**Background**

We supply robot arms to machine builders, who bolt them into their own loading, packing and screwdriving cells. They ask for a six-axis collaborative robot arm that handles heavy parts close to its base, beside people and without a fence. The control box already exists: it plans the moves and feeds the arm.

**Goals**

- Carry 16 kg with the tool face up to 900 mm from the base axis, and the payload's centre up to 100 mm in front of that face.
- Hold that load still in any such pose for as long as the task asks.
- Base and shoulder turn at 120°/s, the other joints at 180°/s.
- Every joint turns 360° either way from its middle, unless the arm meets itself.
- Repeat a position within ±0.05 mm.
- Measure forces and torques at the tool in six directions, up to those of the full payload.
- If the supply fails while the arm stands still, the tool sinks by less than 40 mm.
- A technician can change a joint's electronics with the arm still on the machine.

**Constraints**

- 1,500 arms a year.
- At most 37 kg, with the 6 m supply cable.
- The arm stands upright on a pad 210 mm across; only the cable's exit may stand out. The pad has four M8 threads on a 170 mm circle and two 8 mm pins on the same circle, opposite each other and at 45° to the threads.
- Tool face to ISO 9409-1-50-4-M6, with an eight-pin M8 socket beside it for 24 V and 2 A.
- Supply: 48 V DC, at most 585 W.
- No cable outside the arm beyond its foot.
- IP54, in factory air up to 40 °C. Safety to ISO 10218-1.
- We turn, mill, grind and assemble, electronics included. Suppliers nearby cast, forge, mould, laser cut, press, bend, weld, extrude, harden and coat, and sell drive parts and standard hardware.

**Design reasoning**

**What 16 kg asks of each joint**

The payload weighs 16 × 9.81 = 157 N. The main load case is a level arm with the tool pointing out. Lengths of 478.4 and 360 mm between the shoulder, elbow and first wrist axes, plus 116.55 mm to the tool face, put that face 955 mm from the shoulder. The payload's centre is then at 1,055 mm: 166 N m, and about 258 N m with the arm's own weight. The elbow sees 157 × 0.577 = 90 N m, about 122 with the links. The first wrist joint sees most with the payload turned furthest out, 247 mm from its axis: 39 N m, about 42 with the links. The base carries no weight about its axis, only acceleration.

**Keeping weight out of the wrist**

1. *Joints side by side, not in forks.* A fork supports a joint on both sides, but its cheeks stop the next link long before 360°. Each joint is therefore a T: a barrel with its output at one end, a cap at the other and a port at the side. An elbow bend brings the forearm back to 39 mm from the base axis; the upper arm runs at 176 mm.

2. *Three joint sizes: two large, one medium, three small.* One size would mean fewer parts. But a large gear and motor weigh 3.65 kg and a small set 0.84 kg. Large ones in the wrist would add 8.4 kg at 838 mm, or 69 N m, to a shoulder that has none to spare.

**Torque without backlash**

3. *Strain wave gears, 101 to 1.* A planetary gear with 3 arc minutes of play would let the tool move 0.8 mm at 955 mm. The strain wave gear also leaves a hole through its middle, and its crossed roller bearing carries the next link.

4. *Frameless 48 V motors on hollow shafts.* Continuous joint torque is motor torque × 101 × 0.8:

| Joint | Load held | Motor, continuous | Control limit | Gear, mean / peak |
|---|---|---|---|---|
| Base, shoulder | 0, 258 N m | 258 | 330 | 281 / 433 |
| Elbow | 122 | 137 | 150 | 140 / 204 |
| Wrist | 42 | 44 | 54 | 64 / 107 |

At 120 and 180°/s the motors turn at 2,020 and 3,030 rpm.

The elbow's motor has a stack 21 mm long. With 18 mm it would give 1.5 N m, or 121 N m at the joint, 6 short of the 127 that the elbow needs with the payload turned furthest out. Torque grows with length: 1.5 × 21 / 18 = 1.75 N m, of which we count on 1.7. Wound for the same speed, the longer motor draws 11.3 A instead of 10. It makes the joint 3 mm longer and about 0.1 kg heavier.

5. *Measure the output, not only the motor.* A 20-bit ring on the output resolves 1.24 arc seconds, 0.006 mm at 955 mm. It sits on a tube that comes back through the motor shaft, so a joint's electronics lie together under its cap. Two opposite heads read it, and each reports to its own processor; either processor can stop the joint.

**Stopping when the power goes**

6. *A pin in a star wheel, not an electromagnetic disc brake.* A disc brake's coil must pull against the whole clamping spring, here up to 335 N, whenever the arm works. Our solenoid only holds down a pin against 0.52 N, with about 1 W. The star sits between friction washers, so a catch at speed slips instead of breaking teeth: 335 N × 0.35 × 2 faces × 20 mm × 101 = 474 N m at the shoulder, 1.8 times its load. The price is a small drop before a spoke meets the pin.

**Links that stay stiff and come apart**

7. *Toothed flanges with clamps.* An outside ring of M5 screws would widen the large joint from 148 to over 165 mm. Instead, radial teeth carry torque and two half clamps with a 30° vee draw each of the ten seams together with two screws. At 475 N m the 19 bearing teeth of a large seam take 8.2 kN at 58 mm radius, 430 N each. One wider, looser tooth sets the angle.

8. *Drawn 6061-T6 tubes, 106 and 86 mm across, 3.5 mm wall.* Stress is low; stiffness decides. The upper tube adds about 0.5 mm of sag at the payload. An 80 mm tube with that wall would add 2.4 times as much. Turned ends are laser welded on, with a spigot behind each weld.

9. *Housings and bend gravity die cast in A356-T6 round sand cores.* A large housing milled from solid starts as a 10 kg block, and the room behind its cable window is wider than its openings, so a cutter hardly reaches it. High-pressure casting would damage the sand core. Housing walls are 5, 4 and 3.2 mm and the bend's is 4.5 mm, with 1.5 mm of stock on machined faces.

**Heat and dirt**

10. The stator is bonded into the housing, which cools it. An aluminium block and a cured silicone pad lead the motor bridge's heat there too; the pad takes 1 to 2 K/W. Lip seals and O-rings keep grease in the gear. A rubber band covers each seam; where the seam turns, a PTFE ring runs under it. Caps are PC-ABS on foam gaskets.

**Wires through turning joints**

11. Travel is limited, so slip rings aren't needed. A twisted power pair and a twisted bus pair go from board to board through the hollow shafts and take the turning as twist. Nylon bushes guard the tube ends, and fuses stand where the wire gets thinner. The last joint leaves only 145 mm between ties for 360° either way.

**Feeling the load at the tool**

12. A 7075-T6 disc with four short spokes carries strain gauges between the last joint and the tool flange. Dowels take the torque, so screws can't creep and shift the reading. A soft foam ring closes the gap without loading the gauges much.

**Bought parts**

Gears with bearings, motors, rotor bearings, seals, springs, solenoids, encoder heads and rings, strain gauges, friction washers, thermal pads, bushes, connectors, gland and hardware. The gears are 140, 110 and 82 mm across; they, the motors, code rings and disc springs are built to our sizes.

**Making**

- Cast, then machined: housings, bend, foot.
- Forged, turned and milled: clamp halves in 7075.
- Turned and milled: output flanges, carriers, tube ends, tool end.
- Turned, hardened at the seal tracks and ground: motor shafts and cable tubes.
- Laser cut: brake stars, shield plates, wire bridge.
- Moulded: caps, bands, gaskets, foot plug.

**Assembly**

1. Bond the stator into the housing; fit the shaft with magnets and bearings, the preload washer, and the carrier with its brake pin.
2. From the other end fit seal, gear, wave generator, output flange and cable tube.
3. Fit brake star, washers and spring, encoder hub, heat block, board, code ring and shield plate.
4. Slip the bands over the housings and build upward from the foot. At each seam thread the wires, seat the teeth, tighten the clamp and pull the band into place.
5. Plug in, close the caps, calibrate and test the brakes.

For service the cap, the plate, the posts of both and one code ring come off, and then the board.

**Check against the brief**

- 16 kg at 900 mm: reach met, 955 mm. Within 900 mm the shoulder needs about 247 N m of its 258.
- Holding without end: not shown yet. By torque alone it passes: the elbow needs 122 N m, and about 127 with the wrist turned so that the payload stands furthest out; its motor gives 1.7 × 101 × 0.8 = 137 N m, within the gear's 140. Shoulder and wrist have only about 5% to spare, and the elbow 8%. But a motor that stands still can carry 1.41 times its rated current in one phase, which doubles that winding's heat. The motor supplier must confirm the ratings for this at 40 °C, or the stacks must grow; either way it needs a test in warm air.
- Speeds: met joint by joint; at full speed the motors induce at most 39 V of the 48. Full load at full speed would take 258 × 2.09 / 0.8 = 675 W at the shoulder, so the two don't go together within 585 W. This stays open: the buyer must say whether the control box may slow such moves, or allow more power.
- Travel: the joints allow 360° either way; whether the wrist's wires last at that is open (see weak spots). The arm meets itself at an estimated 160° of the elbow, and at the wrist when the tool turns toward the forearm. A wide machine top stops the shoulder sooner.
- ±0.05 mm: to be tested.
- Force sensing: to be tested. A full payload 100 mm out puts about 20 N m on the disc, and the gauges' range must cover that.
- Sinking: missed. The motors turn at most 90° at the shoulder and 120° at elbow and wrist before they catch, divided by 101: about 30 mm at the tool. Washers that slip at the catch add to that: stopping the fall takes up to 258 / (474 − 258) = 1.2 times that way again, so 50 to 65 mm in all, depending on friction in the gears. Before release each joint board must be made to short its motor's windings on stored charge when the supply fails, so that the joint creeps to the catch and the washers hardly slip; the drop must then be tested. Still to be worked out are the charge that keeps the windings shorted until the pins catch, and how fast the joints creep meanwhile. The model's joint boards don't have this shorting yet.
- Mass: met, 33.2 kg with cable, of 37 kg.
- Pad, tool face and socket: met; the foot is 190 mm across on the 210 mm pad, with bolts and pins on 170 mm, and the tool face has four M6 on 50 mm.
- Inside cabling: met.
- Board change: met on the machine, but plugs on the shaft's wires that don't pass the code ring must be taken off and refitted.
- IP54, 40 °C and ISO 10218-1: to be tested. The 41 mm between the folded tubes can trap a hand, so the controller must guard it.
- 1,500 a year: the processes suit it; not costed.

Weak spots: the wrist wires twist more than catalogue cable allows, at the last joint 360 / 0.145 = 2,480° a metre. Before release they need wire that its maker rates for this, or more free length, and then a life test. The gear supplier must confirm the special gears' ratings and their bearings' tilting load. The sloping teeth push a seam apart, so clamp preload needs a test at brake slip.

design.py (build123d, millimetres) builds the pieces and their assembly, and ends with product, the parts list, where each made piece names the folder of its shop programs. Its other words: bodies: what moves as one, the first standing still; joins: how the copies of a body hold; joints: a tree, each at 0 in the pose drawn; stops: copies that meet at the end of a range; couples: gears, screws, belts and cables; followers: pushed along until they touch; springs: their two ends; order: each copy with the way it comes from, and how far; show: about six seconds of the product at work; stands: false if it is held, hung or bolted down; mounted: what a wall, door or bench holds; yearly: how many are made in a year; spec: the ratings, loads, sizes and flows of such a product; drives: what moves each axis; tools: tool points with their payload; harnesses: wires and cables with their ends, holds and runs, cut to length. Part 1 of 3:

FILE: design.py
"""Six-axis collaborative arm, 16 kg at 900 mm: six joint modules in three sizes, two tubes, an elbow bend, a foot and a sensing tool flange."""
import math
from functools import cache

from build123d import *


# ---------------------------------------------------------------- skeleton
SHOULDER_HEIGHT = 180.7
UPPER_ARM = 478.4
FOREARM = 360
UPPER_ARM_OFFSET = 176  # sideways from the base axis
FOREARM_OFFSET = 39
WRIST_OFFSET = 174.15
WRIST_DROP = 119.85
TOOL_LENGTH = 116.55
POSE = (-120, -48, -87, 165, -83, -135)  # the controller's joint angles
TRAVEL = 360  # each way from the controller's zero

# ---------------------------------------------------------------- sizes that all joints share
LEAD_IN = 0.5
STOCK = 1.5  # on the machined faces of castings
PLAY = 0.02  # a side, on pilots and bonded seats
JOURNAL_FIT, SEAT_FIT = 0.006, 0.01  # a side: the turning rings are tight on k5 journals, the standing ones slide in H7 seats
TRACK_RELIEF = 0.05  # a side: a seal's track lies under the journal, so that the bearing passes without touching it
DOWEL_D, DOWEL, DOWEL_FIT = 4, 8, 0.02  # ISO 2338: tight by this much in one piece, and free in the other
END_BEVEL = 0.6  # the bright edge of a housing beside its band
EDGE_BREAK = 0.3  # on the foot and the tube ends, where a hand meets them beside a band
PITCH = {2: 0.4, 3: 0.5, 4: 0.7, 5: 0.8, 6: 1}
CLEARANCE = {2: 2.4, 3: 3.4, 4: 4.5, 5: 5.5}
FLANK = math.tan(math.radians(30))  # coupling teeth and clamp vee
POCKET_FACE, TOOTH_ROOT, SPIGOT_TOP, RECESS_FLOOR = 0.5, 0.8, 2, 2.5  # from the clamp's middle
TIP_GAP, KEY_EXTRA = 0.5, 0.5  # under each tooth; the key tooth's pocket is this much deeper
KEY_PLAY = 0.6  # a side: the key tooth only sets the angle; its flanks stay 0.3 clear, and the equal teeth bear
RIM_GAP = 2.2  # the squeezed cap gasket
CAP_WALL, CAP_DRAFT, CAP_TILT, CAP_FALL = 2, 2, 5, 0.07
BEAD_OUT, BEAD_HEIGHT, SKIRT = 1.3, 1.5, 0.8
CAP_RECESS = 6.8
PANEL_STEPS = ((44, 0.5, 29), (22, 1, 21))  # raised panel on a wrist cap: width, rise, height
PANEL_ANGLE = 147  # it lies beside the screw on the cap's deep side
BEARING_WIDTH = 7
SEAL_WIDTH = 4
SEAL_LIP = 1.5  # between front seal and front bearing
GEAR_SCREWS = 12  # in each of the gear's two bolt circles
BRIM, FLEX_WALL, GEAR_PILOT = 3, 0.6, 2.5
CORD, CORD_GROOVE, CORD_BEVEL = 1, (1.4, 0.8), 0.9  # the gear's O-rings: one in a groove of the brim, one in the corner over the output flange's pilot
CARRIER_SPIGOT, CARRIER_FLANGE, CARRIER_HUB = 3, 3, 7.2
BOSS, RIB = 8, 4
LEAD_SLOT = 12  # where the leads of motor and thermistor leave the sleeve
WINDOW_WIDTH, LINTEL, MULLION = 16, 6, 5  # cable window in the side port, and the bar over it that the wires are tied to
WASHER, STAR, SPOKE_WIDTH = 0.5, 2, 5
# The joints slip at 475, 225 and 95 N m: at least 1.8 times the load's 258, 122 and 42, and under the 841, 369 and 191 N m that the gears bear in an emergency stop.
# The disc springs work on the flat of their curves: 0.25 mm of wear or stack tolerance either way leaves 1.5 times the load.
FRICTION_WASHER, LINING, LINING_FRICTION = 1.2, 0.4, 0.35
SPRING_PRELOAD = 0.4  # spring washers are drawn this much higher than their gaps; their free heights are greater
BEARING_SINK = 0.25  # the rotor bearings' play and ring tolerances widen the wave washer's gap by this much
# The brake pin is a hollow piston that never leaves its sleeve in the carrier. Its spring lifts it between the spokes; the solenoid pushes it down until they pass over it, beside its neck.
PIN_D, PIN_BODY, PIN_COLLAR_D, PIN_COLLAR, PIN_NECK_D, PIN_NECK, PIN_BORE_D, PIN_BORE, PIN_STROKE = 7, 9.7, 7.7, 0.8, 2.5, 4, 5, 7.7, 2.8
PIN_CLEAR, PIN_WELL_D, SLEEVE_D, SLEEVE = 0.7, 8, 9, 6.1
PIN_OVERTRAVEL = 0.6  # free under the released pin, so that the plunger always reaches its pole; board and posts stray by 0.26
PIN_SPRING_D, PIN_SPRING_WIRE, PIN_SPRING = 4.5, 0.3, PIN_BORE + PIN_OVERTRAVEL
SOLENOID, SOLENOID_FOOT, SOLENOID_SCREWS = (11, 12, 20), (11, 22, 3), 17
PLUNGER_D, PLUNGER_SEAT, PLUNGER, PLUNGER_STROKE, PUSHER_D = 4, 5, 11, 3, 1.5
TUBE_BEARING, TUBE_FLAT = 4, 0.25  # the cable tube's free end runs in a hub on the motor shaft
CODE_RING, READER, READ_GAP = 1, (5, 8, 1), 0.5
READER_ANGLES = (270, 180, 0)  # one head for the motor; two opposite ones for the output, whose mean cancels runout and any shift of the board
CODE_DISC, CODE_HUB, SET_SCREW, HUB_SCREW = 1.4, 3.2, 3, 5  # the output's code ring and the motor's encoder hub each come off with an M2 set screw
BUSH_FLANGE = 0.8  # narrower than the cable tube's wall, so that code ring and bearing slide off over it
BOARD, BOARD_POST, PLATE_POST, PLATE = 1.6, 20, 8, 1.5
PLATE_ARM = 6.5
POST_RELIEF = 9  # in a wrist carrier's flange: room for a post's corners and the socket that turns it
# The motor bridge's heat goes through a pad into an aluminium block, and through the carrier into the housing. The pad is dispensed as a paste and cures in place, so it doesn't bend the board.
PAD, BLOCK_EAR, BLOCK_SCREW, BLOCK_THREAD, BLOCK_CLEAR = 2.2, (6.5, 3), 3.4, 6, 1.2  # ears: width, height; their screws stand so far from the block's side
BLOCK = BOARD_POST - CARRIER_HUB - PAD
TAB_WIDTH, TAB_HEIGHT, TAB_X, PLATE_SLOT = 6, 7, -2.7, 13  # the tab that the wires are tied to


class Size:
    """One joint size. A module's z runs from the output to the cap, its side port points along x, and both axes cross at the origin."""

    def __init__(s, k):
        def pick(*large_medium_small):
            return large_medium_small[k]

        s.name = pick("Large", "Medium", "Small")
        # skin
        s.r = pick(74, 59, 45)
        s.out = pick(86, 70, 64)  # to the output's clamp
        s.port = pick(UPPER_ARM_OFFSET - s.out, 70, WRIST_DROP - s.out)  # to the port's clamp
        s.blend = pick(34, 26, 13)  # how much the radius between barrel and port grows toward the sides
        s.rim = pick((33, 59, 77.5), (30, 52, 65.5), (13, 34.5, 48.5))  # its height opposite the port, on the axis and over the port
        s.crown = pick(84, 72, 56)
        s.cap_edge = pick(13, 11, 10)
        s.posts = pick((30, 90, 150, 210, 270, 330), (45, 135, 225, 315), (60, 180, 300))
        s.post_r = pick(62.5, 49.5, 36.2)
        s.band = pick(1.5, 1.5, 1.2)
        s.wall = pick(5, 4, 3.2)
        # coupling
        s.m = pick(5, 4, 3)  # screws of gear and clamp
        s.clamp = pick(6, 5, 3.8)  # half its width
        s.vee_r, s.vee_tip, s.neck_r = pick((61, 2.6, 57.3), (48, 2.2, 45), (36, 1.8, 33.5))
        s.pilot_r, s.mouth_r = pick((55, 51), (42.5, 39.5), (32.2, 29.5))
        s.neck_wall = pick(6.5, 7.5, 4.5)  # the least that joins a port's neck to its shell
        s.neck_root = pick(1, 1, 0.8)  # radius where a neck meets its shoulder
        s.teeth, s.pocket = pick((20, 2), (16, 1.7), (16, 1.3))
        s.clamp_screw_x, s.clamp_seat, s.clamp_screw = pick((66.9, 8, 20), (52.8, 7, 16), (39.8, 6, 12))
        s.slide = pick((1.1, 2), (1.1, 1.5), (0.9, 1.5))  # sliding ring's step: how far it lies under the clamp's outside, and its width
        s.slide_grip = pick(0.4, 0.3, 0.25)  # a side: the ring is stretched by 0.55% onto its step, and still bears on it all round at 75 C
        s.shoulder = s.clamp + pick(1, 1, 0.9)
        s.clamp_r = s.r - s.band
        s.step_r = s.clamp_r - s.slide[0]
        s.band_end = s.clamp + 0.4 + s.slide[1]
        s.vee_root = s.vee_tip + (s.vee_r - s.neck_r) * FLANK
        s.tooth_tip = POCKET_FACE - s.pocket + TIP_GAP
        # gear
        s.gear = pick(32, 25, 20)
        s.gear_r, s.gear_bolt_r, s.spline_r, s.spline_bolt_r, s.pitch_r = pick((70, 65, 55, 50, 40.5), (55, 51, 42.5, 38.5, 32), (41, 38, 33, 29, 25))
        s.gear_length, s.gear_grip, s.spline_width, s.cam_width = pick((44, 25, 16, 21), (37, 22, 13, 18), (28, 19, 9, 14))
        s.land_r, s.brim_ring_r = s.spline_r - 1, s.spline_r + 2  # the gear's seat starts here, and its O-ring lies here
        s.gear_turn = pick(15, 0, 15)  # keeps the gear's screws clear of the posts
        s.flange, s.flange_screw, s.counterbore = pick((13, 16, 9), (11, 12, 7.5), (8.5, 8, 6))
        s.bulkhead = 2 * s.m
        # motor, shaft and what sits on it
        s.stator_r, s.stack, s.overhang, s.gap_r, s.rotor_r, s.stator_rim = pick((49, 23, 5.5, 36.5, 30, 2.2), (38, 21, 5, 27.5, 22, 2), (27, 16, 4, 19, 14, 1.6))
        s.journal_r, s.seat_r, s.bore_r = pick((20, 17.5, 14.5), (15, 14, 11.5), (10, 9, 7.5))
        s.cam_seat_r = s.seat_r + pick(0.03, 0.025, 0.02)  # pressed into the wave generator
        s.tube_seal = pick((17.5, 4), (14, 4), (10, 3))  # outside radius and width
        s.bearing_r, s.boss_r = s.journal_r + 6, s.journal_r + 9
        s.seal_r = s.journal_r + pick(3.5, 3.5, 3)
        s.preload = pick((0.9, 1.6, 2.7, 4, 300), (0.8, 1.6, 3, 3, 180), (0.55, 1.6, 2.7, 3, 100))  # wave washer: thickness, fitted and free height, waves, newtons
        s.clip, s.groove_r, s.clip_width = pick((1.5, 16.5, 3.9), (1.5, 13.3, 3.2), (1.2, 8.5, 2.4))  # DIN 471
        s.disc = pick((0.6, 0.9, 1.7, 335), (0.5, 0.8, 1.5, 188), (0.35, 0.6, 1.05, 125))  # the brake's disc spring: thickness, fitted and free height, newtons
        s.washer_r, s.flat_r = pick(22.5, 20, 12.5), s.groove_r + 0.1  # two flats on the shaft drive the friction washers
        s.tube_r, s.tube_bore_r, s.tube_seat_r = pick((14, 11.5, 12.5), (11, 9, 10), (7, 5, 6))
        s.tube_bearing_r, s.tube_bearing = pick((16, 6705), (13.5, 6704), (9, 6701))
        s.hub_r = pick(18.4, 15, 10.2)
        s.code_r = pick(23.5, 20.5, 15.5)
        s.hub_flange_r = s.code_r - 1
        s.key_angle = pick(240, 255, 215)  # where a key reaches the set screw between the posts
        s.reader_r = s.code_r - 1.5
        s.pin_r, s.brake_angle, s.spokes = pick((34, 180, 4), (28, 180, 3), (22, 130, 3))
        s.carrier_bolt_r, s.carrier_r, s.lead_angle = pick((53, 56.5, 15), (42, 45.5, 22), (30.5, 33.2, 25))
        s.star_r = s.pin_r - PIN_NECK_D / 2 - 0.45
        s.carrier_angles = pick((45, 135, 225, 310), (0, 90, 180, 265), (0, 90, 195, 265))  # clear of the posts, and out of step, so that the carrier fits one way only
        s.block_angle, s.block_width, s.block_length, s.block_screw_x = pick((63, 22, 22, 35.5), (67, 21, 20, 29.5), (70, 17, 15, 21.5))  # under the bridge
        s.block_x = s.code_r + BLOCK_CLEAR
        s.window, s.sill = pick((20, 8), (19, 6), (12, 8))  # the cable window reaches so far above and below the port's axis
        s.room_r = s.r - s.wall
        s.board_r, s.board_flat, s.board_notch = s.post_r + 3.9, s.room_r - pick(17, 13, 11), pick(48, 52, 56)
        s.plate_r, s.plate_posts = pick(46, 36, 24), [a for a in s.posts if 50 < a < 310]  # clear of the sockets
        s.cap_posts = pick((35, 20, 15, 15, 20, 35), (22, 8, 8, 22), (10, 6, 10))
        # stations along the axis
        s.z_end = -s.out + s.clamp + 0.4
        s.z_spline = -s.out + s.flange
        s.z_brim = s.z_spline + s.gear_length
        s.z_floor = s.z_brim + s.bulkhead
        s.z_hub = s.z_floor - BEARING_WIDTH - SEAL_LIP - SEAL_WIDTH
        s.z_cam = s.z_spline + GEAR_PILOT + 1
        s.z_stack = s.z_floor + 1 + s.overhang
        s.z_deck = s.z_stack + s.stack + s.overhang + 0.5 + CARRIER_SPIGOT
        s.z_rear = s.z_deck - CARRIER_SPIGOT
        s.z_brake = s.z_deck + CARRIER_HUB + 0.5
        s.z_star = s.z_brake + FRICTION_WASHER
        s.z_clip = s.z_star + STAR + FRICTION_WASHER + s.disc[1]
        s.z_pin = s.z_star - PIN_CLEAR - PIN_BODY
        s.z_well = s.z_pin - PIN_OVERTRAVEL
        s.z_sleeve = s.z_pin + PIN_COLLAR + PIN_STROKE
        s.z_board = s.z_deck + BOARD_POST
        s.z_parts = s.z_board + BOARD
        s.z_motor_code = s.z_board - READER[2] - READ_GAP - CODE_RING
        s.z_hub_screw = (s.z_clip + s.clip + s.z_motor_code) / 2
        s.z_tube_bearing = s.z_motor_code + 0.5
        s.z_output_code = s.z_parts + READER[2] + READ_GAP
        s.z_plate = s.z_parts + PLATE_POST
        s.z_tie = pick(48, 36, 35.5)  # on the bar over the cable window
        # sockets on the joint board: power and bus for the shaft, power and bus for the port, motor; on the large one also the fused power for the elbow
        s.socket_x = pick(38, 31, 22.5)
        s.brake_socket, s.thermistor_socket = pick(((-50, -4), (33, 49)), ((-40, -17), (22, 42)), ((-31, 8), (8, 34.5)))
        s.socket_y = dict(zip(("J1", "J3", "J2", "J4", "J5", "J8"), pick((-22, -35, 3.5, 16.3, 32, -9.3), (-17.2, -26.3, -7.8, 1.3, 18.3), (-12.5, -22, -2.3, 7.2, 18.8))))


LARGE, MEDIUM, SMALL = SIZES = Size(0), Size(1), Size(2)
LONG_PORT = WRIST_OFFSET - FOREARM_OFFSET - SMALL.out  # wrist 2

# ---------------------------------------------------------------- links
BEND_LEG = UPPER_ARM_OFFSET - FOREARM_OFFSET - MEDIUM.out
BEND_WALL = 4.5
UPPER_TUBE_R, FOREARM_TUBE_R = 53, 43
TUBE_WALL = 3.5
FLARE_ANGLE, FLARE_LAND = 50, 4
TUBE_STUB, TUBE_SPIGOT, TUBE_PLAY = 6, 4, 0.15  # from the flare to the weld, and the spigot that backs it
UPPER_TUBE_LENGTH = UPPER_ARM - LARGE.port - MEDIUM.port
FOREARM_TUBE_LENGTH = FOREARM - BEND_LEG - SMALL.port

FOOT_R, FOOT_SKIRT, FOOT_CONE = 95, 28, 80
FOOT_HEIGHT = SHOULDER_HEIGHT - LARGE.out
FOOT_BOLT_R, FOOT_HOLE, FOOT_SEAT = 85, 8.5, 24  # four M8 on a 170 circle
FOOT_POCKET_R, FOOT_POCKET_FLARE = 9, 40
FOOT_ROOM_R, FOOT_LEDGE, FOOT_THROAT_R = 72, 30, 60
FOOT_PIN, FOOT_PIN_DEPTH, FOOT_PIN_SLOT = 8, 10, 13  # hole and slot for 8 mm locating pins
GLAND_HEIGHT, GLAND_SEAT, GLAND_RECESS, GLAND_THREAD, CABLE_D = 15, 86, 25, 16, 9  # M16 x 1.5
EARTH_R, EARTH_ANGLES = 66, (0, 150)  # screws for the earth core and the cable's screen

# tool end, measured from its clamp; the tool face is ISO 9409-1-50-4-M6
TOOL_FACE = SMALL.out - TOOL_LENGTH
TOOL_BOSS_R, TOOL_BOSS, TOOL_RECESS_R, TOOL_RECESS, TOOL_BOLT_R, TOOL_PIN = 31.5, 6.5, 15.75, 6.5, 25, 6
SENSOR_END, SENSOR_GAP = -38, 0.5
SENSOR_LEDGE, SENSOR_WELL_R, SENSOR_WELL, SENSOR_WEB, SENSOR_ROOM_R = -18, 21, -22.5, -26.5, 38
SENSOR_SEAL_R, SENSOR_SEAL_DEPTH, SENSOR_SEAL = 42, 1.5, 3  # soft foam, squeezed by a third with about 15 N, so that it hardly loads the gauges
FLEXURE_R, FLEXURE_RIM_R, FLEXURE_HUB_R, FLEXURE_PILOT_R, FLEXURE_FRONT, FLEXURE_SPOKE = 37.5, 28.5, 21, 5, -36, 7
HUB_BOLT_R, RIM_BOLT_R, RIM_SEAT = 11, 32.8, -32.5
HUB_DOWEL_R, HUB_DOWELS, RIM_DOWELS = 16, (0, 120, 300), (45, 180)  # they carry the torque, and each set fits one way only
GAUGE_HOLE_X, GAUGE_HOLE = -16, 7
TOOL_BOARD_R, TOOL_BOARD_BOLT_R = 28.8, 25
LEDGE_RELIEF, LEDGE_RELIEF_WIDTH, LEDGE_LAND = 1, 16, 3  # the tool board rests only on four lands at its screws, so that its vias and tracks clear the metal
TOOL_SOCKETS = {"J1": (0.5, -1), "J2": (0, -17.5), "J3": (-14, -9), "J4": (-6.5, -0.55)}  # their pins keep 2 mm from the hub screws' heads
BRIDGE_WIDTH, BRIDGE_POST = 7, 8  # the strip over the tool board that the wires are tied to
BRIDGE_Z = SENSOR_LEDGE + BOARD + BRIDGE_POST
TOOL_HOLE_BEVEL = 0.5
SOCKET_Z, SOCKET_SEAT, SOCKET_FLAT = -12, 43.5, 12


# ---------------------------------------------------------------- sketch helpers
UP = (Align.CENTER, Align.CENTER, Align.MIN)
DOWN = (Align.CENTER, Align.CENTER, Align.MAX)


def polar(r, angle, z=0):
    return Vector(r * math.cos(math.radians(angle)), r * math.sin(math.radians(angle)), z)


def around(r, count, start=0, z=0):
    return [polar(r, start + 360 * k / count, z) for k in range(count)]


def outline(corners):
    """Corners are (r, z), (r, z, chamfer) or (r, z, -radius). Gives each point with the centre of the arc that leads to it, or None after a line."""
    points, out = [Vector(c[0], c[1]) for c in corners], []
    for k, (p, corner) in enumerate(zip(points, corners)):
        if len(corner) == 2:
            out.append((p, None))
            continue
        back, on = (points[k - 1] - p).normalized(), (points[(k + 1) % len(points)] - p).normalized()
        half, size = math.acos(back.dot(on)) / 2, corner[2]
        leg = size if size > 0 else -size / math.tan(half)
        out += [(p + back * leg, None), (p + on * leg, None if size > 0 else p - (back + on).normalized() * size / math.sin(half))]
    return out


def section(corners, plane=Plane.XZ):
    path = outline(corners)
    with BuildSketch(plane) as sketch:
        with BuildLine():
            for (a, _), (b, centre) in zip(path, path[1:] + path[:1]):
                if centre is None:
                    Line(a, b)
                else:
                    ThreePointArc(a, centre + ((a + b) / 2 - centre).normalized() * (a - centre).length, b)
        make_face()
    return sketch.sketch


def turned(corners):
    with BuildPart() as part:
        revolve(section(corners), Axis.Z)
    return part.part


def ring(inner, outer, z, height, edge=0):
    broken = (edge,) if edge else ()
    return turned([(inner, z, *broken), (outer, z, *broken), (outer, z + height, *broken), (inner, z + height, *broken)])


def tap_drill_depth(m, depth):
    return depth + 3 * PITCH[m]


@cache
def blind_thread(m, depth):
    """What tap and tap drill take out below z = 0."""
    core, deep = (m - PITCH[m]) / 2, tap_drill_depth(m, depth)
    return turned([(0, 0), (m / 2, 0), (m / 2, -depth), (core, -depth), (core, -deep), (0, -deep - core / math.tan(math.radians(70)))])


DOWEL_DRILL, DOWEL_DRILL_DEPTH = DOWEL_D - 0.2, DOWEL / 2 + 0.6


@cache
def dowel_seat():
    """What drill and reamer take out below z = 0 for a dowel's tight half."""
    r, core = (DOWEL_D - DOWEL_FIT) / 2, DOWEL_DRILL / 2
    return turned([(0, 0), (r, 0), (r, -DOWEL / 2), (core, -DOWEL / 2), (core, -DOWEL_DRILL_DEPTH), (0, -DOWEL_DRILL_DEPTH - core / math.tan(math.radians(70)))])


# ---------------------------------------------------------------- coupling: the pocketed flange lies below z = 0, the toothed one above
def vee(s, side, z=0):
    """A flange's cone and neck, outward from the clamp's middle at z."""
    return [(s.vee_r, z + side * s.vee_tip), (s.neck_r, z + side * s.vee_root)]


def pocket_flange(s, z=0):
    """From the mouth over the spigot and the face to the foot of the shoulder."""
    spigot = s.pilot_r - 0.05
    return [(s.mouth_r, z + SPIGOT_TOP, 0.3), (spigot, z + SPIGOT_TOP, LEAD_IN), (spigot, z + POCKET_FACE), (s.vee_r, z + POCKET_FACE), *vee(s, -1, z), (s.neck_r, z - s.shoulder, -s.neck_root)]


def pocket_floor(s, k):
    return POCKET_FACE - s.pocket - KEY_EXTRA * (k == 0)


@cache
def wedges(s, key_play=KEY_PLAY):
    """Radial wedges with 30 degree flanks: the pockets of one flange and, cut short and without the key's play, the teeth of the other."""
    with BuildPart() as part:
        for k in range(s.teeth):
            way, floor, play = polar(1, 360 * k / s.teeth), pocket_floor(s, k), key_play * (k == 0)
            half, bottom = play + (SPIGOT_TOP + 0.05 - floor) / FLANK, [(-play, floor), (play, floor)] if play else [(0, floor)]
            with BuildSketch(Plane(way * (s.mouth_r - 2), Vector(0, 0, 1).cross(way), way)):
                Polygon(*bottom, (half, SPIGOT_TOP + 0.05), (-half, SPIGOT_TOP + 0.05), align=None)
            extrude(amount=s.vee_r - s.mouth_r + 3)
    return part.part


@cache
def teeth(s):
    with BuildPart() as part:
        add(ring(s.pilot_r, s.vee_r, s.tooth_tip, TOOTH_ROOT - s.tooth_tip))
        add(wedges(s, key_play=0), mode=Mode.INTERSECT)
    return part.part


def flange_stock(s):
    """What the lathe takes off a cast neck."""
    deep = -s.shoulder - s.wall - 4
    return turned([(0, deep), (s.mouth_r, deep), *pocket_flange(s), (s.r + 9, -s.shoulder), (s.r + 9, 9), (0, 9)])


def neck_waste(s):
    """The air round a cast neck."""
    return turned([(0, SPIGOT_TOP + STOCK), (s.vee_r + STOCK, SPIGOT_TOP + STOCK), (s.vee_r + STOCK, 1 - s.shoulder), (s.r + 1, 1 - s.shoulder), (s.r + 1, 40), (0, 40)])


def clamp_profile(s):
    inner, floor = s.neck_r + 0.5, s.vee_r + 0.4
    mouth, root = (s.vee_tip + (s.vee_r - r) * FLANK for r in (inner, floor))
    return [(inner, s.clamp), (s.clamp_r, s.clamp, 0.3), (s.clamp_r, -s.clamp), (inner, -s.clamp), (inner, -mouth), (floor, -root), (floor, root), (inner, mouth)]


CLAMP_SPLIT = 0.5  # each half ends this far short of the middle, so that the screws draw it tight


def clamp_thread(s):
    return s.clamp_screw - s.clamp_seat + 1


def make_clamp_half(s):
    with BuildPart() as part:
        revolve(section(clamp_profile(s)), Axis.Z)
        split(bisect_by=Plane.ZX.offset(CLAMP_SPLIT))
        seat = Plane((s.clamp_screw_x, s.clamp_seat, 0), (1, 0, 0), (0, 1, 0))
        with BuildSketch(seat):
            SlotCenterPoint((5, 0), (0, 0), 2 * s.m)
        extrude(amount=s.r, mode=Mode.SUBTRACT)
        with Locations(seat):
            Hole(CLEARANCE[s.m] / 2)
        with Locations(Plane((-s.clamp_screw_x, CLAMP_SPLIT, 0), z_dir=(0, -1, 0))):
            add(blind_thread(s.m, clamp_thread(s)), mode=Mode.SUBTRACT)
    return part.part


BAND_SQUEEZE = 0.25


def make_band(s):
    bore, lip, end = s.clamp_r - BAND_SQUEEZE, BAND_SQUEEZE - s.clamp, s.band_end - 0.2
    return turned([(bore - 2, -s.shoulder), (s.r, -s.shoulder), (s.r, end), (bore, end), (bore, lip), (bore - 2, lip)])


def sliding_ring_profile(s):
    """The seal of a turning seam, drawn unstretched. Its bore bears on the housing's turned step; the band grips its outside, and keeps it pressed there as the PTFE relaxes."""
    inner, outer, top = s.step_r - s.slide_grip, s.clamp_r - 0.05, s.z_end + s.slide[1]
    return [(inner, s.z_end), (outer, s.z_end), (outer, top), (inner, top, 0.3)]


def make_sliding_ring(s):
    return turned(sliding_ring_profile(s))


# ---------------------------------------------------------------- housings
def port_plane(port):
    return Plane((port, 0, 0), (0, 0, -1), (1, 0, 0))


@cache
def beyond_rim(s, lift, side):
    """All that lies above (1) or below (-1) the sloping rim, once that is lifted."""
    low, middle, high = (z + lift for z in s.rim)
    far, slope, sag = 1.6, (high - low) / 2, middle - (high + low) / 2
    ends = [(way * far * s.r, middle + way * far * slope - far**2 * sag) for way in (-1, 1)]
    with BuildPart() as part:
        with BuildSketch(Plane.XZ):
            with BuildLine():
                ThreePointArc(ends[0], (0, middle), ends[1])
                Polyline(ends[1], (ends[1][0], side * 3 * s.r), (ends[0][0], side * 3 * s.r), ends[0])
            make_face()
        extrude(amount=far * s.r, both=True)
    return part.part


@cache
def tee(s, port):
    """Barrel and port as one loft through T-shaped sections; the blend widens toward the sides. The ends run on as core prints."""
    top, bottom, mouth, steps = s.r + 20, -s.out - 12, port + 18, 18
    with BuildPart() as part:
        for k in range(steps + 1):
            angle = math.radians(-89 + 178 * k / steps)
            half = s.r * math.cos(angle)
            with BuildSketch(Plane.XZ.offset(s.r * math.sin(angle))) as cut:
                Polygon((-half, bottom), (half, bottom), (half, -half), (mouth, -half), (mouth, half), (half, half), (half, top), (-half, top), align=None)
                fillet([v for v in cut.vertices() if abs(v.X - half) + abs(abs(v.Y) - half) < 0.001], 2.5 + s.blend * math.sin(angle) ** 2)
        loft()
    return part.part


def gear_bore(s):
    """The turned faces on the output side, from the sliding ring's step in to the front bearing's lip."""
    step, lip = s.step_r, s.z_hub + SEAL_WIDTH
    return [(s.r + 1, s.z_end + s.slide[1] + END_BEVEL + 1), (s.r - END_BEVEL, s.z_end + s.slide[1]), (step, s.z_end + s.slide[1]), (step, s.z_end, 0.3), (s.gear_r + PLAY, s.z_end, LEAD_IN), (s.gear_r + PLAY, s.z_brim),
            (s.land_r - 2, s.z_brim), (s.land_r - 2, s.z_hub), (s.seal_r, s.z_hub, LEAD_IN), (s.seal_r, lip), (s.seal_r - 0.8, lip)]


def motor_bore(s):
    """The turned faces on the cap side, from the posts in to the front bearing's lip."""
    ledge, seat = s.stator_r - s.stator_rim + 0.5, s.z_floor - BEARING_WIDTH
    return [(s.post_r + BOSS / 2 + 0.3, s.z_deck), (s.stator_r + PLAY, s.z_deck, LEAD_IN), (s.stator_r + PLAY, s.z_stack), (ledge, s.z_stack), (ledge, s.z_floor),
            (s.bearing_r + SEAT_FIT, s.z_floor, LEAD_IN), (s.bearing_r + SEAT_FIT, seat), (s.seal_r - 0.8, seat)]


def mouth_depth(s, port):
    return min(s.shoulder + s.wall + 2, port - s.r - 1)


@cache
def housing_waste(s, port):
    """The rooms inside a housing as cast, and the air beyond its three ends."""
    back, deck, sleeve = port - max(mouth_depth(s, port) - 0.5, s.shoulder + s.neck_wall), s.z_deck + STOCK, s.stator_r + s.wall
    with BuildPart() as port_room:
        with BuildSketch(Plane.YZ.offset(s.r / 3)):
            Circle(s.room_r - 0.5)
            split(bisect_by=Plane.ZX.offset(4 - s.mouth_r))
        extrude(amount=back - s.r / 3)
        with BuildSketch(Plane.YZ.offset(s.r / 2)):
            Circle(s.mouth_r - STOCK)
        extrude(amount=port)
        with Locations((0, 0, s.window + LINTEL)):  # the barrel's wall runs on across the port
            Cylinder(s.r, 2 * s.r, align=DOWN, rotation=(0, 0, 180), mode=Mode.SUBTRACT)
        Box(2 * s.r, MULLION, s.r, align=UP, mode=Mode.SUBTRACT)
        with BuildSketch(Plane.YZ):  # ribs
            with PolarLocations(s.r / 2 + WINDOW_WIDTH * 0.8, 4, start_angle=180, angular_range=240):
                Rectangle(s.r, RIB)
        extrude(amount=back - 3, mode=Mode.SUBTRACT)
        with BuildSketch(Plane.YZ.offset(s.room_r - 3)):  # cable window
            with Locations((0, (s.window - s.sill) / 2)):
                RectangleRounded(WINDOW_WIDTH, s.window + s.sill, 5)
        extrude(amount=s.wall + 4)
    with BuildPart() as part:
        revolve(section([(0, s.z_floor), (s.room_r, s.z_floor, -1.5), (s.room_r, 2 * s.r), (0, 2 * s.r)], Plane.XZ.rotated((0, 0, 180))), Axis.Z)
        with BuildSketch(Plane.XY.offset(s.z_floor)):  # stator sleeve, the carrier's bosses, the board's posts
            Circle(sleeve)
            with Locations(*carrier_holes(s), *[polar(s.post_r, a) for a in s.posts]):
                Circle(BOSS / 2)
        extrude(amount=deck - s.z_floor, mode=Mode.SUBTRACT)
        with BuildSketch(Plane.XY.offset(s.z_floor)):  # ribs from the sleeve through the posts to the wall
            for a in s.posts:
                Rectangle(s.r, RIB, align=(Align.MIN, Align.CENTER), rotation=a)
        extrude(amount=s.z_deck - 2 - s.z_floor, mode=Mode.SUBTRACT)
        with BuildSketch(Plane.XY.offset(s.z_stack + s.stack)):  # slot for the motor's leads
            Rectangle(sleeve + 1, LEAD_SLOT, align=(Align.MIN, Align.CENTER), rotation=s.lead_angle)
        extrude(amount=s.r / 2)
        relief, eye, coil, end = s.z_brim + 0.5, s.seal_r - 0.8 - STOCK, s.stator_r - s.stator_rim - 1, s.z_end - STOCK
        revolve(section([(0, deck + 1), (coil, deck + 1), (coil, s.z_floor + STOCK), (eye, s.z_floor + STOCK - 0.3), (eye, s.z_hub - STOCK), (s.boss_r, s.z_hub - STOCK), (s.boss_r, relief, -1.5),
                         (s.land_r, relief, -1.5), (s.land_r, s.z_brim - STOCK + 0.3), (s.gear_r - STOCK, s.z_brim - STOCK, -1.5), (s.gear_r - STOCK, end), (s.r + 5, end), (s.r + 5, end - 40), (0, end - 40)]), Axis.Z)
        add(port_room.part)
        add(beyond_rim(s, 0, 1))
        with Locations(port_plane(port)):
            add(neck_waste(s))
    return part.part


@cache
def make_housing(s, port):
    back = -mouth_depth(s, port)
    with BuildPart() as part:
        add(tee(s, port))
        add(housing_waste(s, port), mode=Mode.SUBTRACT)
        front, rear = gear_bore(s), motor_bore(s)
        revolve(section([(0, s.z_end - 5), (front[0][0], s.z_end - 5), *front, *rear[::-1], (rear[0][0], s.z_deck + 3), (0, s.z_deck + 3)]), Axis.Z, mode=Mode.SUBTRACT)
        with Locations(port_plane(port)):
            add(turned([(0, back), (s.mouth_r, back), *pocket_flange(s), (s.r + 2, -s.shoulder), (s.r + 2, 9), (0, 9)]), mode=Mode.SUBTRACT)
            add(wedges(s), mode=Mode.SUBTRACT)
        with Locations(*around(s.gear_bolt_r, GEAR_SCREWS, s.gear_turn, s.z_brim)):
            Cylinder(s.m / 2, s.bulkhead + 2, align=UP, mode=Mode.SUBTRACT)
        with Locations(*deck_holes(s)):
            add(blind_thread(3, DECK_THREAD), mode=Mode.SUBTRACT)
    return part.part


DECK_THREAD = 7


def carrier_holes(s, z=0):
    return [polar(s.carrier_bolt_r, a, z) for a in s.carrier_angles]


def deck_holes(s):
    return carrier_holes(s, s.z_deck) + [polar(s.post_r, a, s.z_deck) for a in s.posts]


# ---------------------------------------------------------------- caps
@cache
def dome(s, inset):
    """A drafted drum under a shallow, tilted crown."""
    base, top, r, fall = s.rim[0] - 10, s.crown - inset, s.r - inset, s.r * CAP_FALL
    edge = r - (top - fall - base) * math.tan(math.radians(CAP_DRAFT))
    upright = turned([(0, base), (r, base), (edge, top - fall, inset - s.cap_edge), (0.4 * s.r, top, -5 * s.r), (0, top)])
    return upright.transform_geometry(Matrix([[1, 0, 0, 0], [0, 1, 0, 0], [math.tan(math.radians(CAP_TILT)), 0, 1, 0], [0, 0, 0, 1]]))


def cap_seats(s):
    """Angle and height of each post that the cap is screwed to."""
    return [(a, s.z_parts + (PLATE_POST + PLATE) * (a in s.plate_posts) + post) for a, post in zip(s.posts, s.cap_posts)]


def notches(s, width, lift):
    with BuildPart() as part:
        for a, z in cap_seats(s):
            with BuildSketch(Plane.XY.offset(z + lift)):
                SlotCenterPoint(polar(s.post_r + 10, a), polar(s.post_r, a), width)
            extrude(amount=20, taper=-CAP_DRAFT)
    return part.part


@cache
def cap_outside(s):
    with BuildPart() as bead:
        with BuildSketch(Plane.XY.offset(s.rim[0] - 10)):
            Circle(s.r + BEAD_OUT + 0.4)
        extrude(amount=s.r * 1.5, taper=0.6)
        add(beyond_rim(s, RIM_GAP + BEAD_HEIGHT, 1), mode=Mode.SUBTRACT)
    with BuildPart() as part:
        add(dome(s, 0))
        for width, rise, height in PANEL_STEPS if s is SMALL else ():
            with BuildPart():
                with BuildSketch(Plane.YZ.rotated((0, 0, PANEL_ANGLE))):
                    Trapezoid(width + 2, s.rim[0] + height, 90 - CAP_DRAFT, align=(Align.CENTER, Align.MIN))
                extrude(amount=2 * s.r)
                add(dome(s, -rise), mode=Mode.INTERSECT)
        add(notches(s, CAP_RECESS, CAP_WALL), mode=Mode.SUBTRACT)
        add(bead.part)
    return part.part


@cache
def cap_inside(s):
    with BuildPart() as skirt:
        Cylinder(s.r + 0.2, 2 * s.r, align=UP)
        add(beyond_rim(s, RIM_GAP, 1), mode=Mode.SUBTRACT)
    with BuildPart() as part:
        add(dome(s, CAP_WALL))
        add(notches(s, CAP_RECESS + 3, 0), mode=Mode.SUBTRACT)
        add(skirt.part)
        with Locations(*[polar(s.post_r, a, z) for a, z in cap_seats(s)]):
            Cylinder(CLEARANCE[3] / 2, 2 * CAP_WALL)
    return part.part


def make_cap(s):
    with BuildPart() as part:
        add(cap_outside(s))
        add(cap_inside(s), mode=Mode.SUBTRACT)
        add(beyond_rim(s, -SKIRT, -1), mode=Mode.SUBTRACT)
    return part.part


GASKET_WIDTH, GASKET_SQUEEZE = 3.2, 1.1  # a third of the foam's height


def make_gasket(s):
    with BuildPart() as part:
        add(ring(s.r - 0.2 - GASKET_WIDTH, s.r - 0.2, 0, 2 * s.r))
        add(beyond_rim(s, 0, -1), mode=Mode.SUBTRACT)
        add(beyond_rim(s, RIM_GAP + GASKET_SQUEEZE, 1), mode=Mode.SUBTRACT)
    return part.part


# ---------------------------------------------------------------- foot, tubes, bend
def foot_profile():
    s, top = LARGE, FOOT_HEIGHT - LARGE.shoulder
    return [*pocket_flange(s, FOOT_HEIGHT), (s.r, top, EDGE_BREAK), (s.r, FOOT_CONE, -20), (FOOT_R, FOOT_SKIRT, -30), (FOOT_R, 0, 1), (FOOT_ROOM_R, 0, 1), (FOOT_ROOM_R, FOOT_LEDGE),
            (FOOT_THROAT_R, FOOT_LEDGE, 1), (FOOT_THROAT_R, top - 17), (s.mouth_r, top - 8)]


GLAND_PLANE = Plane((0, GLAND_SEAT, GLAND_HEIGHT), (1, 0, 0), (0, 1, 0))
EARTH_PLANES = [Plane(polar(EARTH_R, a, FOOT_LEDGE), polar(1, a), (0, 0, -1)) for a in EARTH_ANGLES]


def foot_pocket():
    apex, reach = FOOT_BOLT_R - FOOT_POCKET_R / math.sin(math.radians(FOOT_POCKET_FLARE)), 36
    half = reach * math.tan(math.radians(FOOT_POCKET_FLARE))
    return [(apex + reach, half), (apex, 0, -FOOT_POCKET_R), (apex + reach, -half)]


def make_foot():
    with BuildPart() as part:
        revolve(section(foot_profile()), Axis.Z)
        with Locations((0, 0, FOOT_HEIGHT)):
            add(wedges(LARGE), mode=Mode.SUBTRACT)
        for a in range(45, 360, 90):
            extrude(section(foot_pocket(), Plane((0, 0, FOOT_SEAT), polar(1, a), (0, 0, 1))), FOOT_HEIGHT, dir=(0, 0, 1), mode=Mode.SUBTRACT)
        with Locations(*around(FOOT_BOLT_R, 4, 45)):
            Hole(FOOT_HOLE / 2)
        with BuildSketch():
            with Locations((FOOT_BOLT_R, 0)):
                Circle(FOOT_PIN / 2)
            with Locations((-FOOT_BOLT_R, 0)):
                SlotOverall(FOOT_PIN_SLOT, FOOT_PIN)
        extrude(amount=FOOT_PIN_DEPTH, mode=Mode.SUBTRACT)
        with Locations(GLAND_PLANE):
            Cylinder(GLAND_RECESS / 2, 20, align=UP, mode=Mode.SUBTRACT)
            Cylinder(GLAND_THREAD / 2, 20, align=DOWN, mode=Mode.SUBTRACT)
        with Locations(*EARTH_PLANES):
            add(blind_thread(4, 9), mode=Mode.SUBTRACT)
    return part.part


PLUG_Z, PLUG_WALL, PLUG_RIM, PLUG_SQUEEZE = 1, 3, 5, 0.5  # closes the foot from below
GRIP_Y, GRIP_R, GRIP_DEPTH = -42, 20, 10  # a well near its rim with a rib to pull it out by


def grip_wells():
    with BuildPart() as part:
        with BuildSketch(Plane((0, GRIP_Y, PLUG_Z))):
            Circle(GRIP_R)
            Rectangle(PLUG_WALL, 2 * GRIP_R + 1, mode=Mode.SUBTRACT)
        extrude(amount=GRIP_DEPTH, taper=2)
    return part.part


def make_foot_plug():
    r, top = FOOT_ROOM_R + PLUG_SQUEEZE, PLUG_Z + PLUG_RIM
    with BuildPart() as part:
        revolve(section([(0, PLUG_Z), (r, PLUG_Z), (r, top, 1), (r - PLUG_WALL, top), (r - PLUG_WALL, PLUG_Z + PLUG_WALL, -1), (0, PLUG_Z + PLUG_WALL)]), Axis.Z)
        with BuildSketch(Plane((0, GRIP_Y, PLUG_Z))):
            Circle(GRIP_R + PLUG_WALL)
        extrude(amount=GRIP_DEPTH + PLUG_WALL, taper=2)
        add(grip_wells(), mode=Mode.SUBTRACT)
    return part.part


def flare_foot(s, r):
    return s.band_end + FLARE_LAND + max((s.r - r) / math.tan(math.radians(FLARE_ANGLE)), 6)


def weld_station(s, r):
    return math.ceil(flare_foot(s, r) + TUBE_STUB)


def tube_end_profile(s, r):
    """From the mouth over the toothed flange and the band's seat, down the flare to the weld, and back inside."""
    weld, spigot = weld_station(s, r), r - TUBE_WALL - TUBE_PLAY
    bore = spigot - 2
    throat = [(bore, s.band_end + 2 + abs(bore - s.mouth_r)), (s.mouth_r, s.band_end + 2)]
    return [(s.mouth_r, RECESS_FLOOR), (s.pilot_r, RECESS_FLOOR), (s.pilot_r, TOOTH_ROOT), (s.vee_r, TOOTH_ROOT), *vee(s, 1), (s.neck_r, s.shoulder, -s.neck_root), (s.clamp_r, s.shoulder),
            (s.clamp_r, s.band_end), (s.r, s.band_end, EDGE_BREAK), (s.r, s.band_end + FLARE_LAND, -4), (r, flare_foot(s, r), -8), (r, weld), (spigot, weld), (spigot, weld + TUBE_SPIGOT, LEAD_IN),
            (bore, weld + TUBE_SPIGOT, LEAD_IN), *throat]


def make_tube_end(s, r):
    with BuildPart() as part:
        revolve(section(tube_end_profile(s, r)), Axis.Z)
        add(teeth(s))
    return part.part


UPPER_TUBE, FOREARM_TUBE = (LARGE, MEDIUM, UPPER_TUBE_R, UPPER_TUBE_LENGTH), (MEDIUM, SMALL, FOREARM_TUBE_R, FOREARM_TUBE_LENGTH)


def tube_profile(low, high, r, length):
    start, end = weld_station(low, r), length - weld_station(high, r)
    return [(r - TUBE_WALL, start, 0.3), (r, start), (r, end), (r - TUBE_WALL, end, 0.3)]


def make_arm_tube(low, high, r, length):
    return turned(tube_profile(low, high, r, length))


BEND_ENDS = Plane((0, 0, -BEND_LEG), (1, 0, 0), (0, 0, -1)), port_plane(BEND_LEG)
BEND_R = BEND_LEG - MEDIUM.shoulder


def quarter_turn(r):
    with BuildPart() as part:
        with BuildSketch(Plane((0, 0, -BEND_R), (-1, 0, 0), (0, 0, 1))):
            Circle(r)
        revolve(axis=Axis((BEND_R, 0, -BEND_R), (0, 1, 0)), revolution_arc=90)
    return part.part


@cache
def bend_outside():
    with BuildPart() as part:
        add(quarter_turn(MEDIUM.r))
        for end in part.faces().filter_by(GeomType.PLANE):
            extrude(end, 24)
    return part.part


@cache
def bend_waste():
    s = MEDIUM
    with BuildPart() as part:
        add(quarter_turn(s.r - BEND_WALL))
        with Locations(*[end.offset(-s.shoulder - s.wall - 1.5) for end in BEND_ENDS]):
            Cylinder(s.r + 1, 20, align=UP, mode=Mode.SUBTRACT)
        with Locations(*BEND_ENDS):
            Cylinder(s.mouth_r - STOCK, 30)
            add(neck_waste(s))
    return part.part


def make_elbow_bend():
    with BuildPart() as part:
        add(bend_outside())
        add(bend_waste(), mode=Mode.SUBTRACT)
        with Locations(*BEND_ENDS):
            add(flange_stock(MEDIUM), mode=Mode.SUBTRACT)
            add(wedges(MEDIUM), mode=Mode.SUBTRACT)
    return part.part


# ---------------------------------------------------------------- tool end
SOCKET_PLANE = Plane((SOCKET_SEAT, 0, SOCKET_Z), (0, 1, 0), (1, 0, 0))
FLEXURE_RELIEF, FLEXURE_PILOT = 1, 2


def hub_dowels(z=0):
    return [polar(HUB_DOWEL_R, a, z) for a in HUB_DOWELS]


def rim_dowels(z=0):
    return [polar(RIM_BOLT_R, a, z) for a in RIM_DOWELS]


def sensor_body_profile():
    s, seal = SMALL, SENSOR_END + SENSOR_SEAL_DEPTH
    return [*pocket_flange(s), (s.r, -s.shoulder), (s.r, SENSOR_END, 0.3), (SENSOR_SEAL_R, SENSOR_END), (SENSOR_SEAL_R, seal), (SENSOR_ROOM_R, seal), (SENSOR_ROOM_R, SENSOR_WEB),
            (FLEXURE_PILOT_R, SENSOR_WEB, LEAD_IN), (FLEXURE_PILOT_R, SENSOR_WELL), (SENSOR_WELL_R, SENSOR_WELL), (SENSOR_WELL_R, SENSOR_LEDGE), (s.mouth_r, SENSOR_LEDGE)]


LEDGE_RELIEF_START = math.degrees(math.asin((LEDGE_LAND + LEDGE_RELIEF_WIDTH) / 2 / SENSOR_WELL_R))


def make_sensor_body():
    with BuildPart() as part:
        revolve(section(sensor_body_profile()), Axis.Z)
        add(wedges(SMALL), mode=Mode.SUBTRACT)
        with BuildSketch(Plane.XY.offset(SENSOR_LEDGE)):
            for a in range(45, 360, 90):
                with BuildLine(mode=Mode.PRIVATE):
                    middle = CenterArc((0, 0), SENSOR_WELL_R, a + LEDGE_RELIEF_START, 90 - 2 * LEDGE_RELIEF_START)
                SlotArc(middle, LEDGE_RELIEF_WIDTH)
        extrude(amount=-LEDGE_RELIEF, mode=Mode.SUBTRACT)
        with Locations(*around(HUB_BOLT_R, 6, 30)):
            Hole(CLEARANCE[4] / 2)
        with Locations(*hub_dowels()):
            Hole((DOWEL_D + DOWEL_FIT) / 2)
        with Locations((GAUGE_HOLE_X, 0)):
            Hole(GAUGE_HOLE / 2)
        with Locations(*around(TOOL_BOARD_BOLT_R, 4, 45, SENSOR_LEDGE)):
            add(blind_thread(3, 5.4), mode=Mode.SUBTRACT)
        with Locations(SOCKET_PLANE):
            Box(SMALL.r, SOCKET_FLAT, 5, align=UP, mode=Mode.SUBTRACT)
            Cylinder(8 / 2, 17, align=DOWN, mode=Mode.SUBTRACT)  # M8 x 0.5 of an IEC 61076-2-104 socket
    return part.part

def flexure_profile():
    rear, front, pilot = SENSOR_WEB - FLEXURE_RELIEF, FLEXURE_FRONT + FLEXURE_PILOT, FLEXURE_PILOT_R - PLAY
    return [(0, SENSOR_WEB + FLEXURE_PILOT), (pilot, SENSOR_WEB + FLEXURE_PILOT, LEAD_IN), (pilot, SENSOR_WEB), (FLEXURE_HUB_R - 1, SENSOR_WEB), (FLEXURE_HUB_R - 1, rear), (FLEXURE_R, rear, 0.3),
            (FLEXURE_R, FLEXURE_FRONT), (FLEXURE_RIM_R, FLEXURE_FRONT), (FLEXURE_RIM_R, front), (0, front)]


FLEXURE_WINDOW = FLEXURE_RIM_R - FLEXURE_HUB_R - 0.5
FLEXURE_WINDOW_R = FLEXURE_HUB_R + FLEXURE_WINDOW / 2
FLEXURE_WINDOW_START = math.degrees(math.asin((FLEXURE_SPOKE + FLEXURE_WINDOW) / 2 / FLEXURE_WINDOW_R))


def make_sensor_flexure():
    with BuildPart() as part:
        revolve(section(flexure_profile()), Axis.Z)
        with BuildSketch(Plane.XY.offset(FLEXURE_FRONT)):
            for a in range(0, 360, 90):
                with BuildLine(mode=Mode.PRIVATE):
                    middle = CenterArc((0, 0), FLEXURE_WINDOW_R, a + FLEXURE_WINDOW_START, 90 - 2 * FLEXURE_WINDOW_START)
                SlotArc(middle, FLEXURE_WINDOW)
        extrude(amount=12, mode=Mode.SUBTRACT)
        with Locations(*around(HUB_BOLT_R, 6, 30)):
            Hole(4 / 2)
        with Locations(*around(RIM_BOLT_R, 8, 22.5, SENSOR_WEB)):
            CounterBoreHole(CLEARANCE[4] / 2, 7.5 / 2, SENSOR_WEB - RIM_SEAT)
        with Locations(*hub_dowels(SENSOR_WEB)):
            add(dowel_seat(), mode=Mode.SUBTRACT)
        with Locations(*rim_dowels()):
            Hole((DOWEL_D + DOWEL_FIT) / 2)
        with Locations((GAUGE_HOLE_X, 0)):
            Hole(GAUGE_HOLE / 2)
    return part.part


def make_gauge_foil():
    with BuildPart() as part:
        with BuildSketch(Plane.XY.offset(FLEXURE_FRONT + FLEXURE_PILOT)):
            Circle(FLEXURE_HUB_R - 0.3)
            with PolarLocations(FLEXURE_WINDOW_R - 1, 4):
                Rectangle(8, FLEXURE_SPOKE - 1)
            Circle(HUB_BOLT_R + 2.5, mode=Mode.SUBTRACT)
        extrude(amount=-0.3)
    return part.part


def make_gauge_bush():
    r = GAUGE_HOLE / 2
    return turned([(r - 0.5, 1, -0.8), (r + 1, 1), (r + 1, 0), (r - PLAY, 0), (r - PLAY, -11, 0.2), (r - 0.5, -11)])


def tool_flange_profile():
    s, back, cheek, pilot = SMALL, SENSOR_END - SENSOR_GAP, TOOL_FACE + TOOL_BOSS, FLEXURE_RIM_R - PLAY
    return [(0, FLEXURE_FRONT + 1), (pilot, FLEXURE_FRONT + 1, 0.3), (pilot, FLEXURE_FRONT), (FLEXURE_R, FLEXURE_FRONT, 0.3), (FLEXURE_R, back), (s.r, back, 0.3), (s.r, cheek, 3),
            (TOOL_BOSS_R, cheek), (TOOL_BOSS_R, TOOL_FACE, LEAD_IN), (TOOL_RECESS_R, TOOL_FACE, LEAD_IN), (TOOL_RECESS_R, TOOL_FACE + TOOL_RECESS), (0, TOOL_FACE + TOOL_RECESS)]


TOOL_THREAD, RIM_THREAD = 8, 5.5


def make_tool_flange():
    with BuildPart() as part:
        revolve(section(tool_flange_profile()), Axis.Z)
        with Locations(*[Location(p, (180, 0, 0)) for p in around(TOOL_BOLT_R, 4, 45, TOOL_FACE)]):
            add(blind_thread(6, TOOL_THREAD), mode=Mode.SUBTRACT)
        with Locations((TOOL_BOLT_R, 0, TOOL_FACE)):
            Cylinder(TOOL_PIN / 2, TOOL_RECESS, align=UP, mode=Mode.SUBTRACT)
        with Locations(*around(RIM_BOLT_R, 8, 22.5, FLEXURE_FRONT)):
            add(blind_thread(4, RIM_THREAD), mode=Mode.SUBTRACT)
        with Locations(*rim_dowels(FLEXURE_FRONT)):
            add(dowel_seat(), mode=Mode.SUBTRACT)
        with Locations(*around(TOOL_BOLT_R, 4, 45, TOOL_FACE), (TOOL_BOLT_R, 0, TOOL_FACE)):
            Cone(TOOL_PIN / 2 + TOOL_HOLE_BEVEL, TOOL_HOLE_BEVEL, TOOL_PIN / 2, align=UP, mode=Mode.SUBTRACT)
    return part.part


def make_tool_socket():
    with BuildPart() as part:
        Cylinder(4, 18)
        with BuildSketch():
            RegularPolygon(5, 6, major_radius=False)
        extrude(amount=2.5)
        with Locations((0, 0, 9)):
            Cylinder(3, 5, align=DOWN, mode=Mode.SUBTRACT)
        with Locations((0, 0, 4), *around(1.9, 7, z=4)):
            Cylinder(0.3, 4, align=UP)
    return part.part


def make_socket_cap():
    mouth, end, bore = 3, 9, 8 / 2 - 0.2  # pushed over the socket's thread
    return turned([(bore, mouth, 0.3), (5, mouth), (5, end + 1.2, -1.5), (0, end + 1.2), (0, end), (bore, end)])


def make_cable_gland():
    with BuildPart() as part:
        revolve(section([(0, -8), (GLAND_THREAD / 2, -8, 0.8), (GLAND_THREAD / 2, 9), (9, 9), (9, 22, -4), (0, 22)]), Axis.Z)
        with BuildSketch(Plane.XY, Plane.XY.offset(9)):
            RegularPolygon(9.5, 6, major_radius=False)
        extrude(amount=5.5)
        Hole(CABLE_D / 2)
    return part.part


def make_tool_board():
    with BuildPart() as part:
        with BuildSketch():
            Circle(TOOL_BOARD_R)
            with Locations(*around(TOOL_BOARD_BOLT_R, 4, 45)):
                Circle(1.6, mode=Mode.SUBTRACT)
            with Locations((GAUGE_HOLE_X, 0)):
                Circle(GAUGE_HOLE / 2, mode=Mode.SUBTRACT)
        extrude(amount=BOARD)
    return part.part


SENSOR_SEAL_RADII = SENSOR_ROOM_R + 0.3, SENSOR_SEAL_R - 0.3


def make_sensor_seal():
    return ring(*SENSOR_SEAL_RADII, 0, SENSOR_SEAL)


BRIDGE_POSTS = around(TOOL_BOARD_BOLT_R, 4, 45)[:2]


def bridge_outline():
    with BuildSketch() as sketch:
        SlotCenterPoint((0, BRIDGE_POSTS[0].Y), BRIDGE_POSTS[0], BRIDGE_WIDTH)
        with Locations(*BRIDGE_POSTS):
            Circle(CLEARANCE[3] / 2, mode=Mode.SUBTRACT)
    return sketch.sketch


def make_wire_bridge():
    with BuildPart() as part:
        extrude(bridge_outline(), PLATE)
    return part.part


# ---------------------------------------------------------------- a module's made pieces
def output_flange_profile(s):
    pilot, top = s.pitch_r + 1 - PLAY, s.flange + GEAR_PILOT
    return [(s.tube_seat_r, RECESS_FLOOR, LEAD_IN), (s.pilot_r, RECESS_FLOOR), (s.pilot_r, TOOTH_ROOT), (s.vee_r, TOOTH_ROOT), *vee(s, 1), (s.neck_r, s.flange, LEAD_IN),
            (pilot, s.flange), (pilot, top, CORD_BEVEL), (s.tube_seat_r, top, 0.3)]


def make_output_flange(s):
    with BuildPart() as part:
        revolve(section(output_flange_profile(s)), Axis.Z)
        add(teeth(s))
        with Locations(*[Location(p, (180, 0, 0)) for p in around(s.spline_bolt_r, GEAR_SCREWS, z=RECESS_FLOOR)]):
            CounterBoreHole(CLEARANCE[s.m] / 2, s.counterbore / 2, s.m)
    return part.part


def cable_tube_profile(s):
    """The bearing's shoulder passes through the seal's lip, which a cone then opens."""
    start, shoulder, end = RECESS_FLOOR - s.out, s.z_spline + GEAR_PILOT, s.z_output_code + CODE_DISC + CODE_HUB
    seat, journal, abut = s.tube_seat_r - PLAY, s.tube_seat_r - SEAT_FIT, s.tube_seat_r + 0.4
    return [(s.tube_bore_r, start, 0.2), (seat, start, 0.3), (seat, shoulder), (s.tube_r, shoulder), (s.tube_r, s.z_tube_bearing - 3), (abut, s.z_tube_bearing),
            (journal, s.z_tube_bearing), (journal, end, 0.3), (s.tube_bore_r, end, 0.2)]


def make_cable_tube(s):
    with BuildPart() as part:
        revolve(section(cable_tube_profile(s)), Axis.Z)
        with Locations((s.tube_seat_r - TUBE_FLAT, 0, s.z_output_code + CODE_DISC)):  # for the code ring's set screw
            Box(2, 12, 2 * CODE_HUB, align=(Align.MIN, Align.CENTER, Align.MIN), mode=Mode.SUBTRACT)
    return part.part


def shaft_profile(s):
    start, cam, end = s.z_cam + SEAL_WIDTH + 0.5, s.z_cam + s.cam_width, s.z_motor_code
    abut, magnets, rotor, groove = s.journal_r + 1.6, s.z_stack - 2, s.rotor_r - PLAY, s.z_clip + s.clip
    journal, track, bearing = s.journal_r + JOURNAL_FIT, s.journal_r - TRACK_RELIEF, s.z_floor - BEARING_WIDTH - 0.5
    return [(s.bore_r, start), (s.cam_seat_r, start, LEAD_IN), (s.cam_seat_r, cam), (track - 0.3, cam), (track, cam + 1), (track, bearing), (journal, bearing), (journal, s.z_floor), (abut, s.z_floor),
            (abut, s.z_floor + 1), (rotor + 1, s.z_floor + 1), (rotor + 1, magnets), (rotor, magnets), (rotor, magnets + s.stack + 4, LEAD_IN), (abut, magnets + s.stack + 4), (abut, s.z_rear), (journal, s.z_rear),
            (journal, s.z_brake, 0.3), (s.seat_r - PLAY, s.z_brake), (s.seat_r - PLAY, s.z_clip - 0.1), (s.groove_r, s.z_clip - 0.1), (s.groove_r, groove), (s.seat_r, groove),
            (s.seat_r, end, 0.3), (s.bore_r, end)]


def make_motor_shaft(s):
    with BuildPart() as part:
        revolve(section(shaft_profile(s)), Axis.Z)
        with BuildSketch(Plane.XY.offset(s.z_brake)):
            with PolarLocations(s.flat_r + 2, 2, start_angle=90):
                Rectangle(4, 2 * s.seat_r)
        extrude(amount=s.z_board - s.z_brake, mode=Mode.SUBTRACT)
    return part.part


def encoder_hub_profile(s):
    """It slides on the shaft's end against the circlip, carries the motor's code ring on its flange, and holds the cable tube's bearing."""
    foot, flange, top = s.z_clip + s.clip, s.z_motor_code, s.z_tube_bearing + TUBE_BEARING
    bore, seat, neck = s.seat_r + SEAT_FIT, s.tube_bearing_r + SEAT_FIT, s.hub_r - PLAY
    ledge = [(seat, flange + 0.2), (bore, flange + 0.2)] if seat < bore else []
    return [(bore, foot, 0.2), (s.hub_flange_r, foot, 0.2), (s.hub_flange_r, flange), (neck, flange), (neck, top), (seat, top), *ledge]


def hub_screw_plane(s):
    """The set screw's outer end; its tip bears on one of the shaft's flats."""
    return Plane((0, s.flat_r + HUB_SCREW, s.z_hub_screw), z_dir=(0, 1, 0))


def make_encoder_hub(s):
    with BuildPart() as part:
        revolve(section(encoder_hub_profile(s)), Axis.Z)
        with Locations(hub_screw_plane(s)):
            Cylinder(2 / 2, 2 * HUB_SCREW, mode=Mode.SUBTRACT)
    return part.part


def carrier_profile(s):
    top, flange, seat, hub = s.z_deck + CARRIER_HUB, s.z_deck + CARRIER_FLANGE, s.z_rear + BEARING_WIDTH + s.preload[1], min(s.pin_r + SLEEVE_D, s.carrier_bolt_r - 3)
    return [(s.journal_r + 1.5, top), (hub, top, 0.3), (hub, flange), (s.carrier_r, flange, 0.3), (s.carrier_r, s.z_deck), (s.stator_r, s.z_deck), (s.stator_r, s.z_rear, LEAD_IN),
            (s.bearing_r + SEAT_FIT, s.z_rear, LEAD_IN), (s.bearing_r + SEAT_FIT, seat), (s.journal_r + 1.5, seat)]


def make_carrier(s):
    with BuildPart() as part:
        revolve(section(carrier_profile(s)), Axis.Z)
        with Locations(*carrier_holes(s)):
            Hole(CLEARANCE[3] / 2)
        for d, z in ((PIN_WELL_D, s.z_well), (SLEEVE_D, s.z_sleeve)):
            with Locations(polar(s.pin_r, s.brake_angle, z)):
                Cylinder(d / 2, PIN_BODY, align=UP, mode=Mode.SUBTRACT)
        with Locations(*block_threads(s)):
            add(blind_thread(3, BLOCK_THREAD), mode=Mode.SUBTRACT)
        if s is SMALL:
            with Locations(*[polar(s.post_r, a) for a in s.posts]):
                Hole(POST_RELIEF / 2)
    return part.part


def block_place(s):
    return Location((0, 0, s.z_deck + CARRIER_HUB), (0, 0, s.block_angle))


def block_holes(s, z=0):
    return [Vector(s.block_screw_x, way * (s.block_width / 2 + BLOCK_SCREW), z) for way in (-1, 1)]


def block_threads(s):
    return [(block_place(s) * Pos(p)).position for p in block_holes(s)]
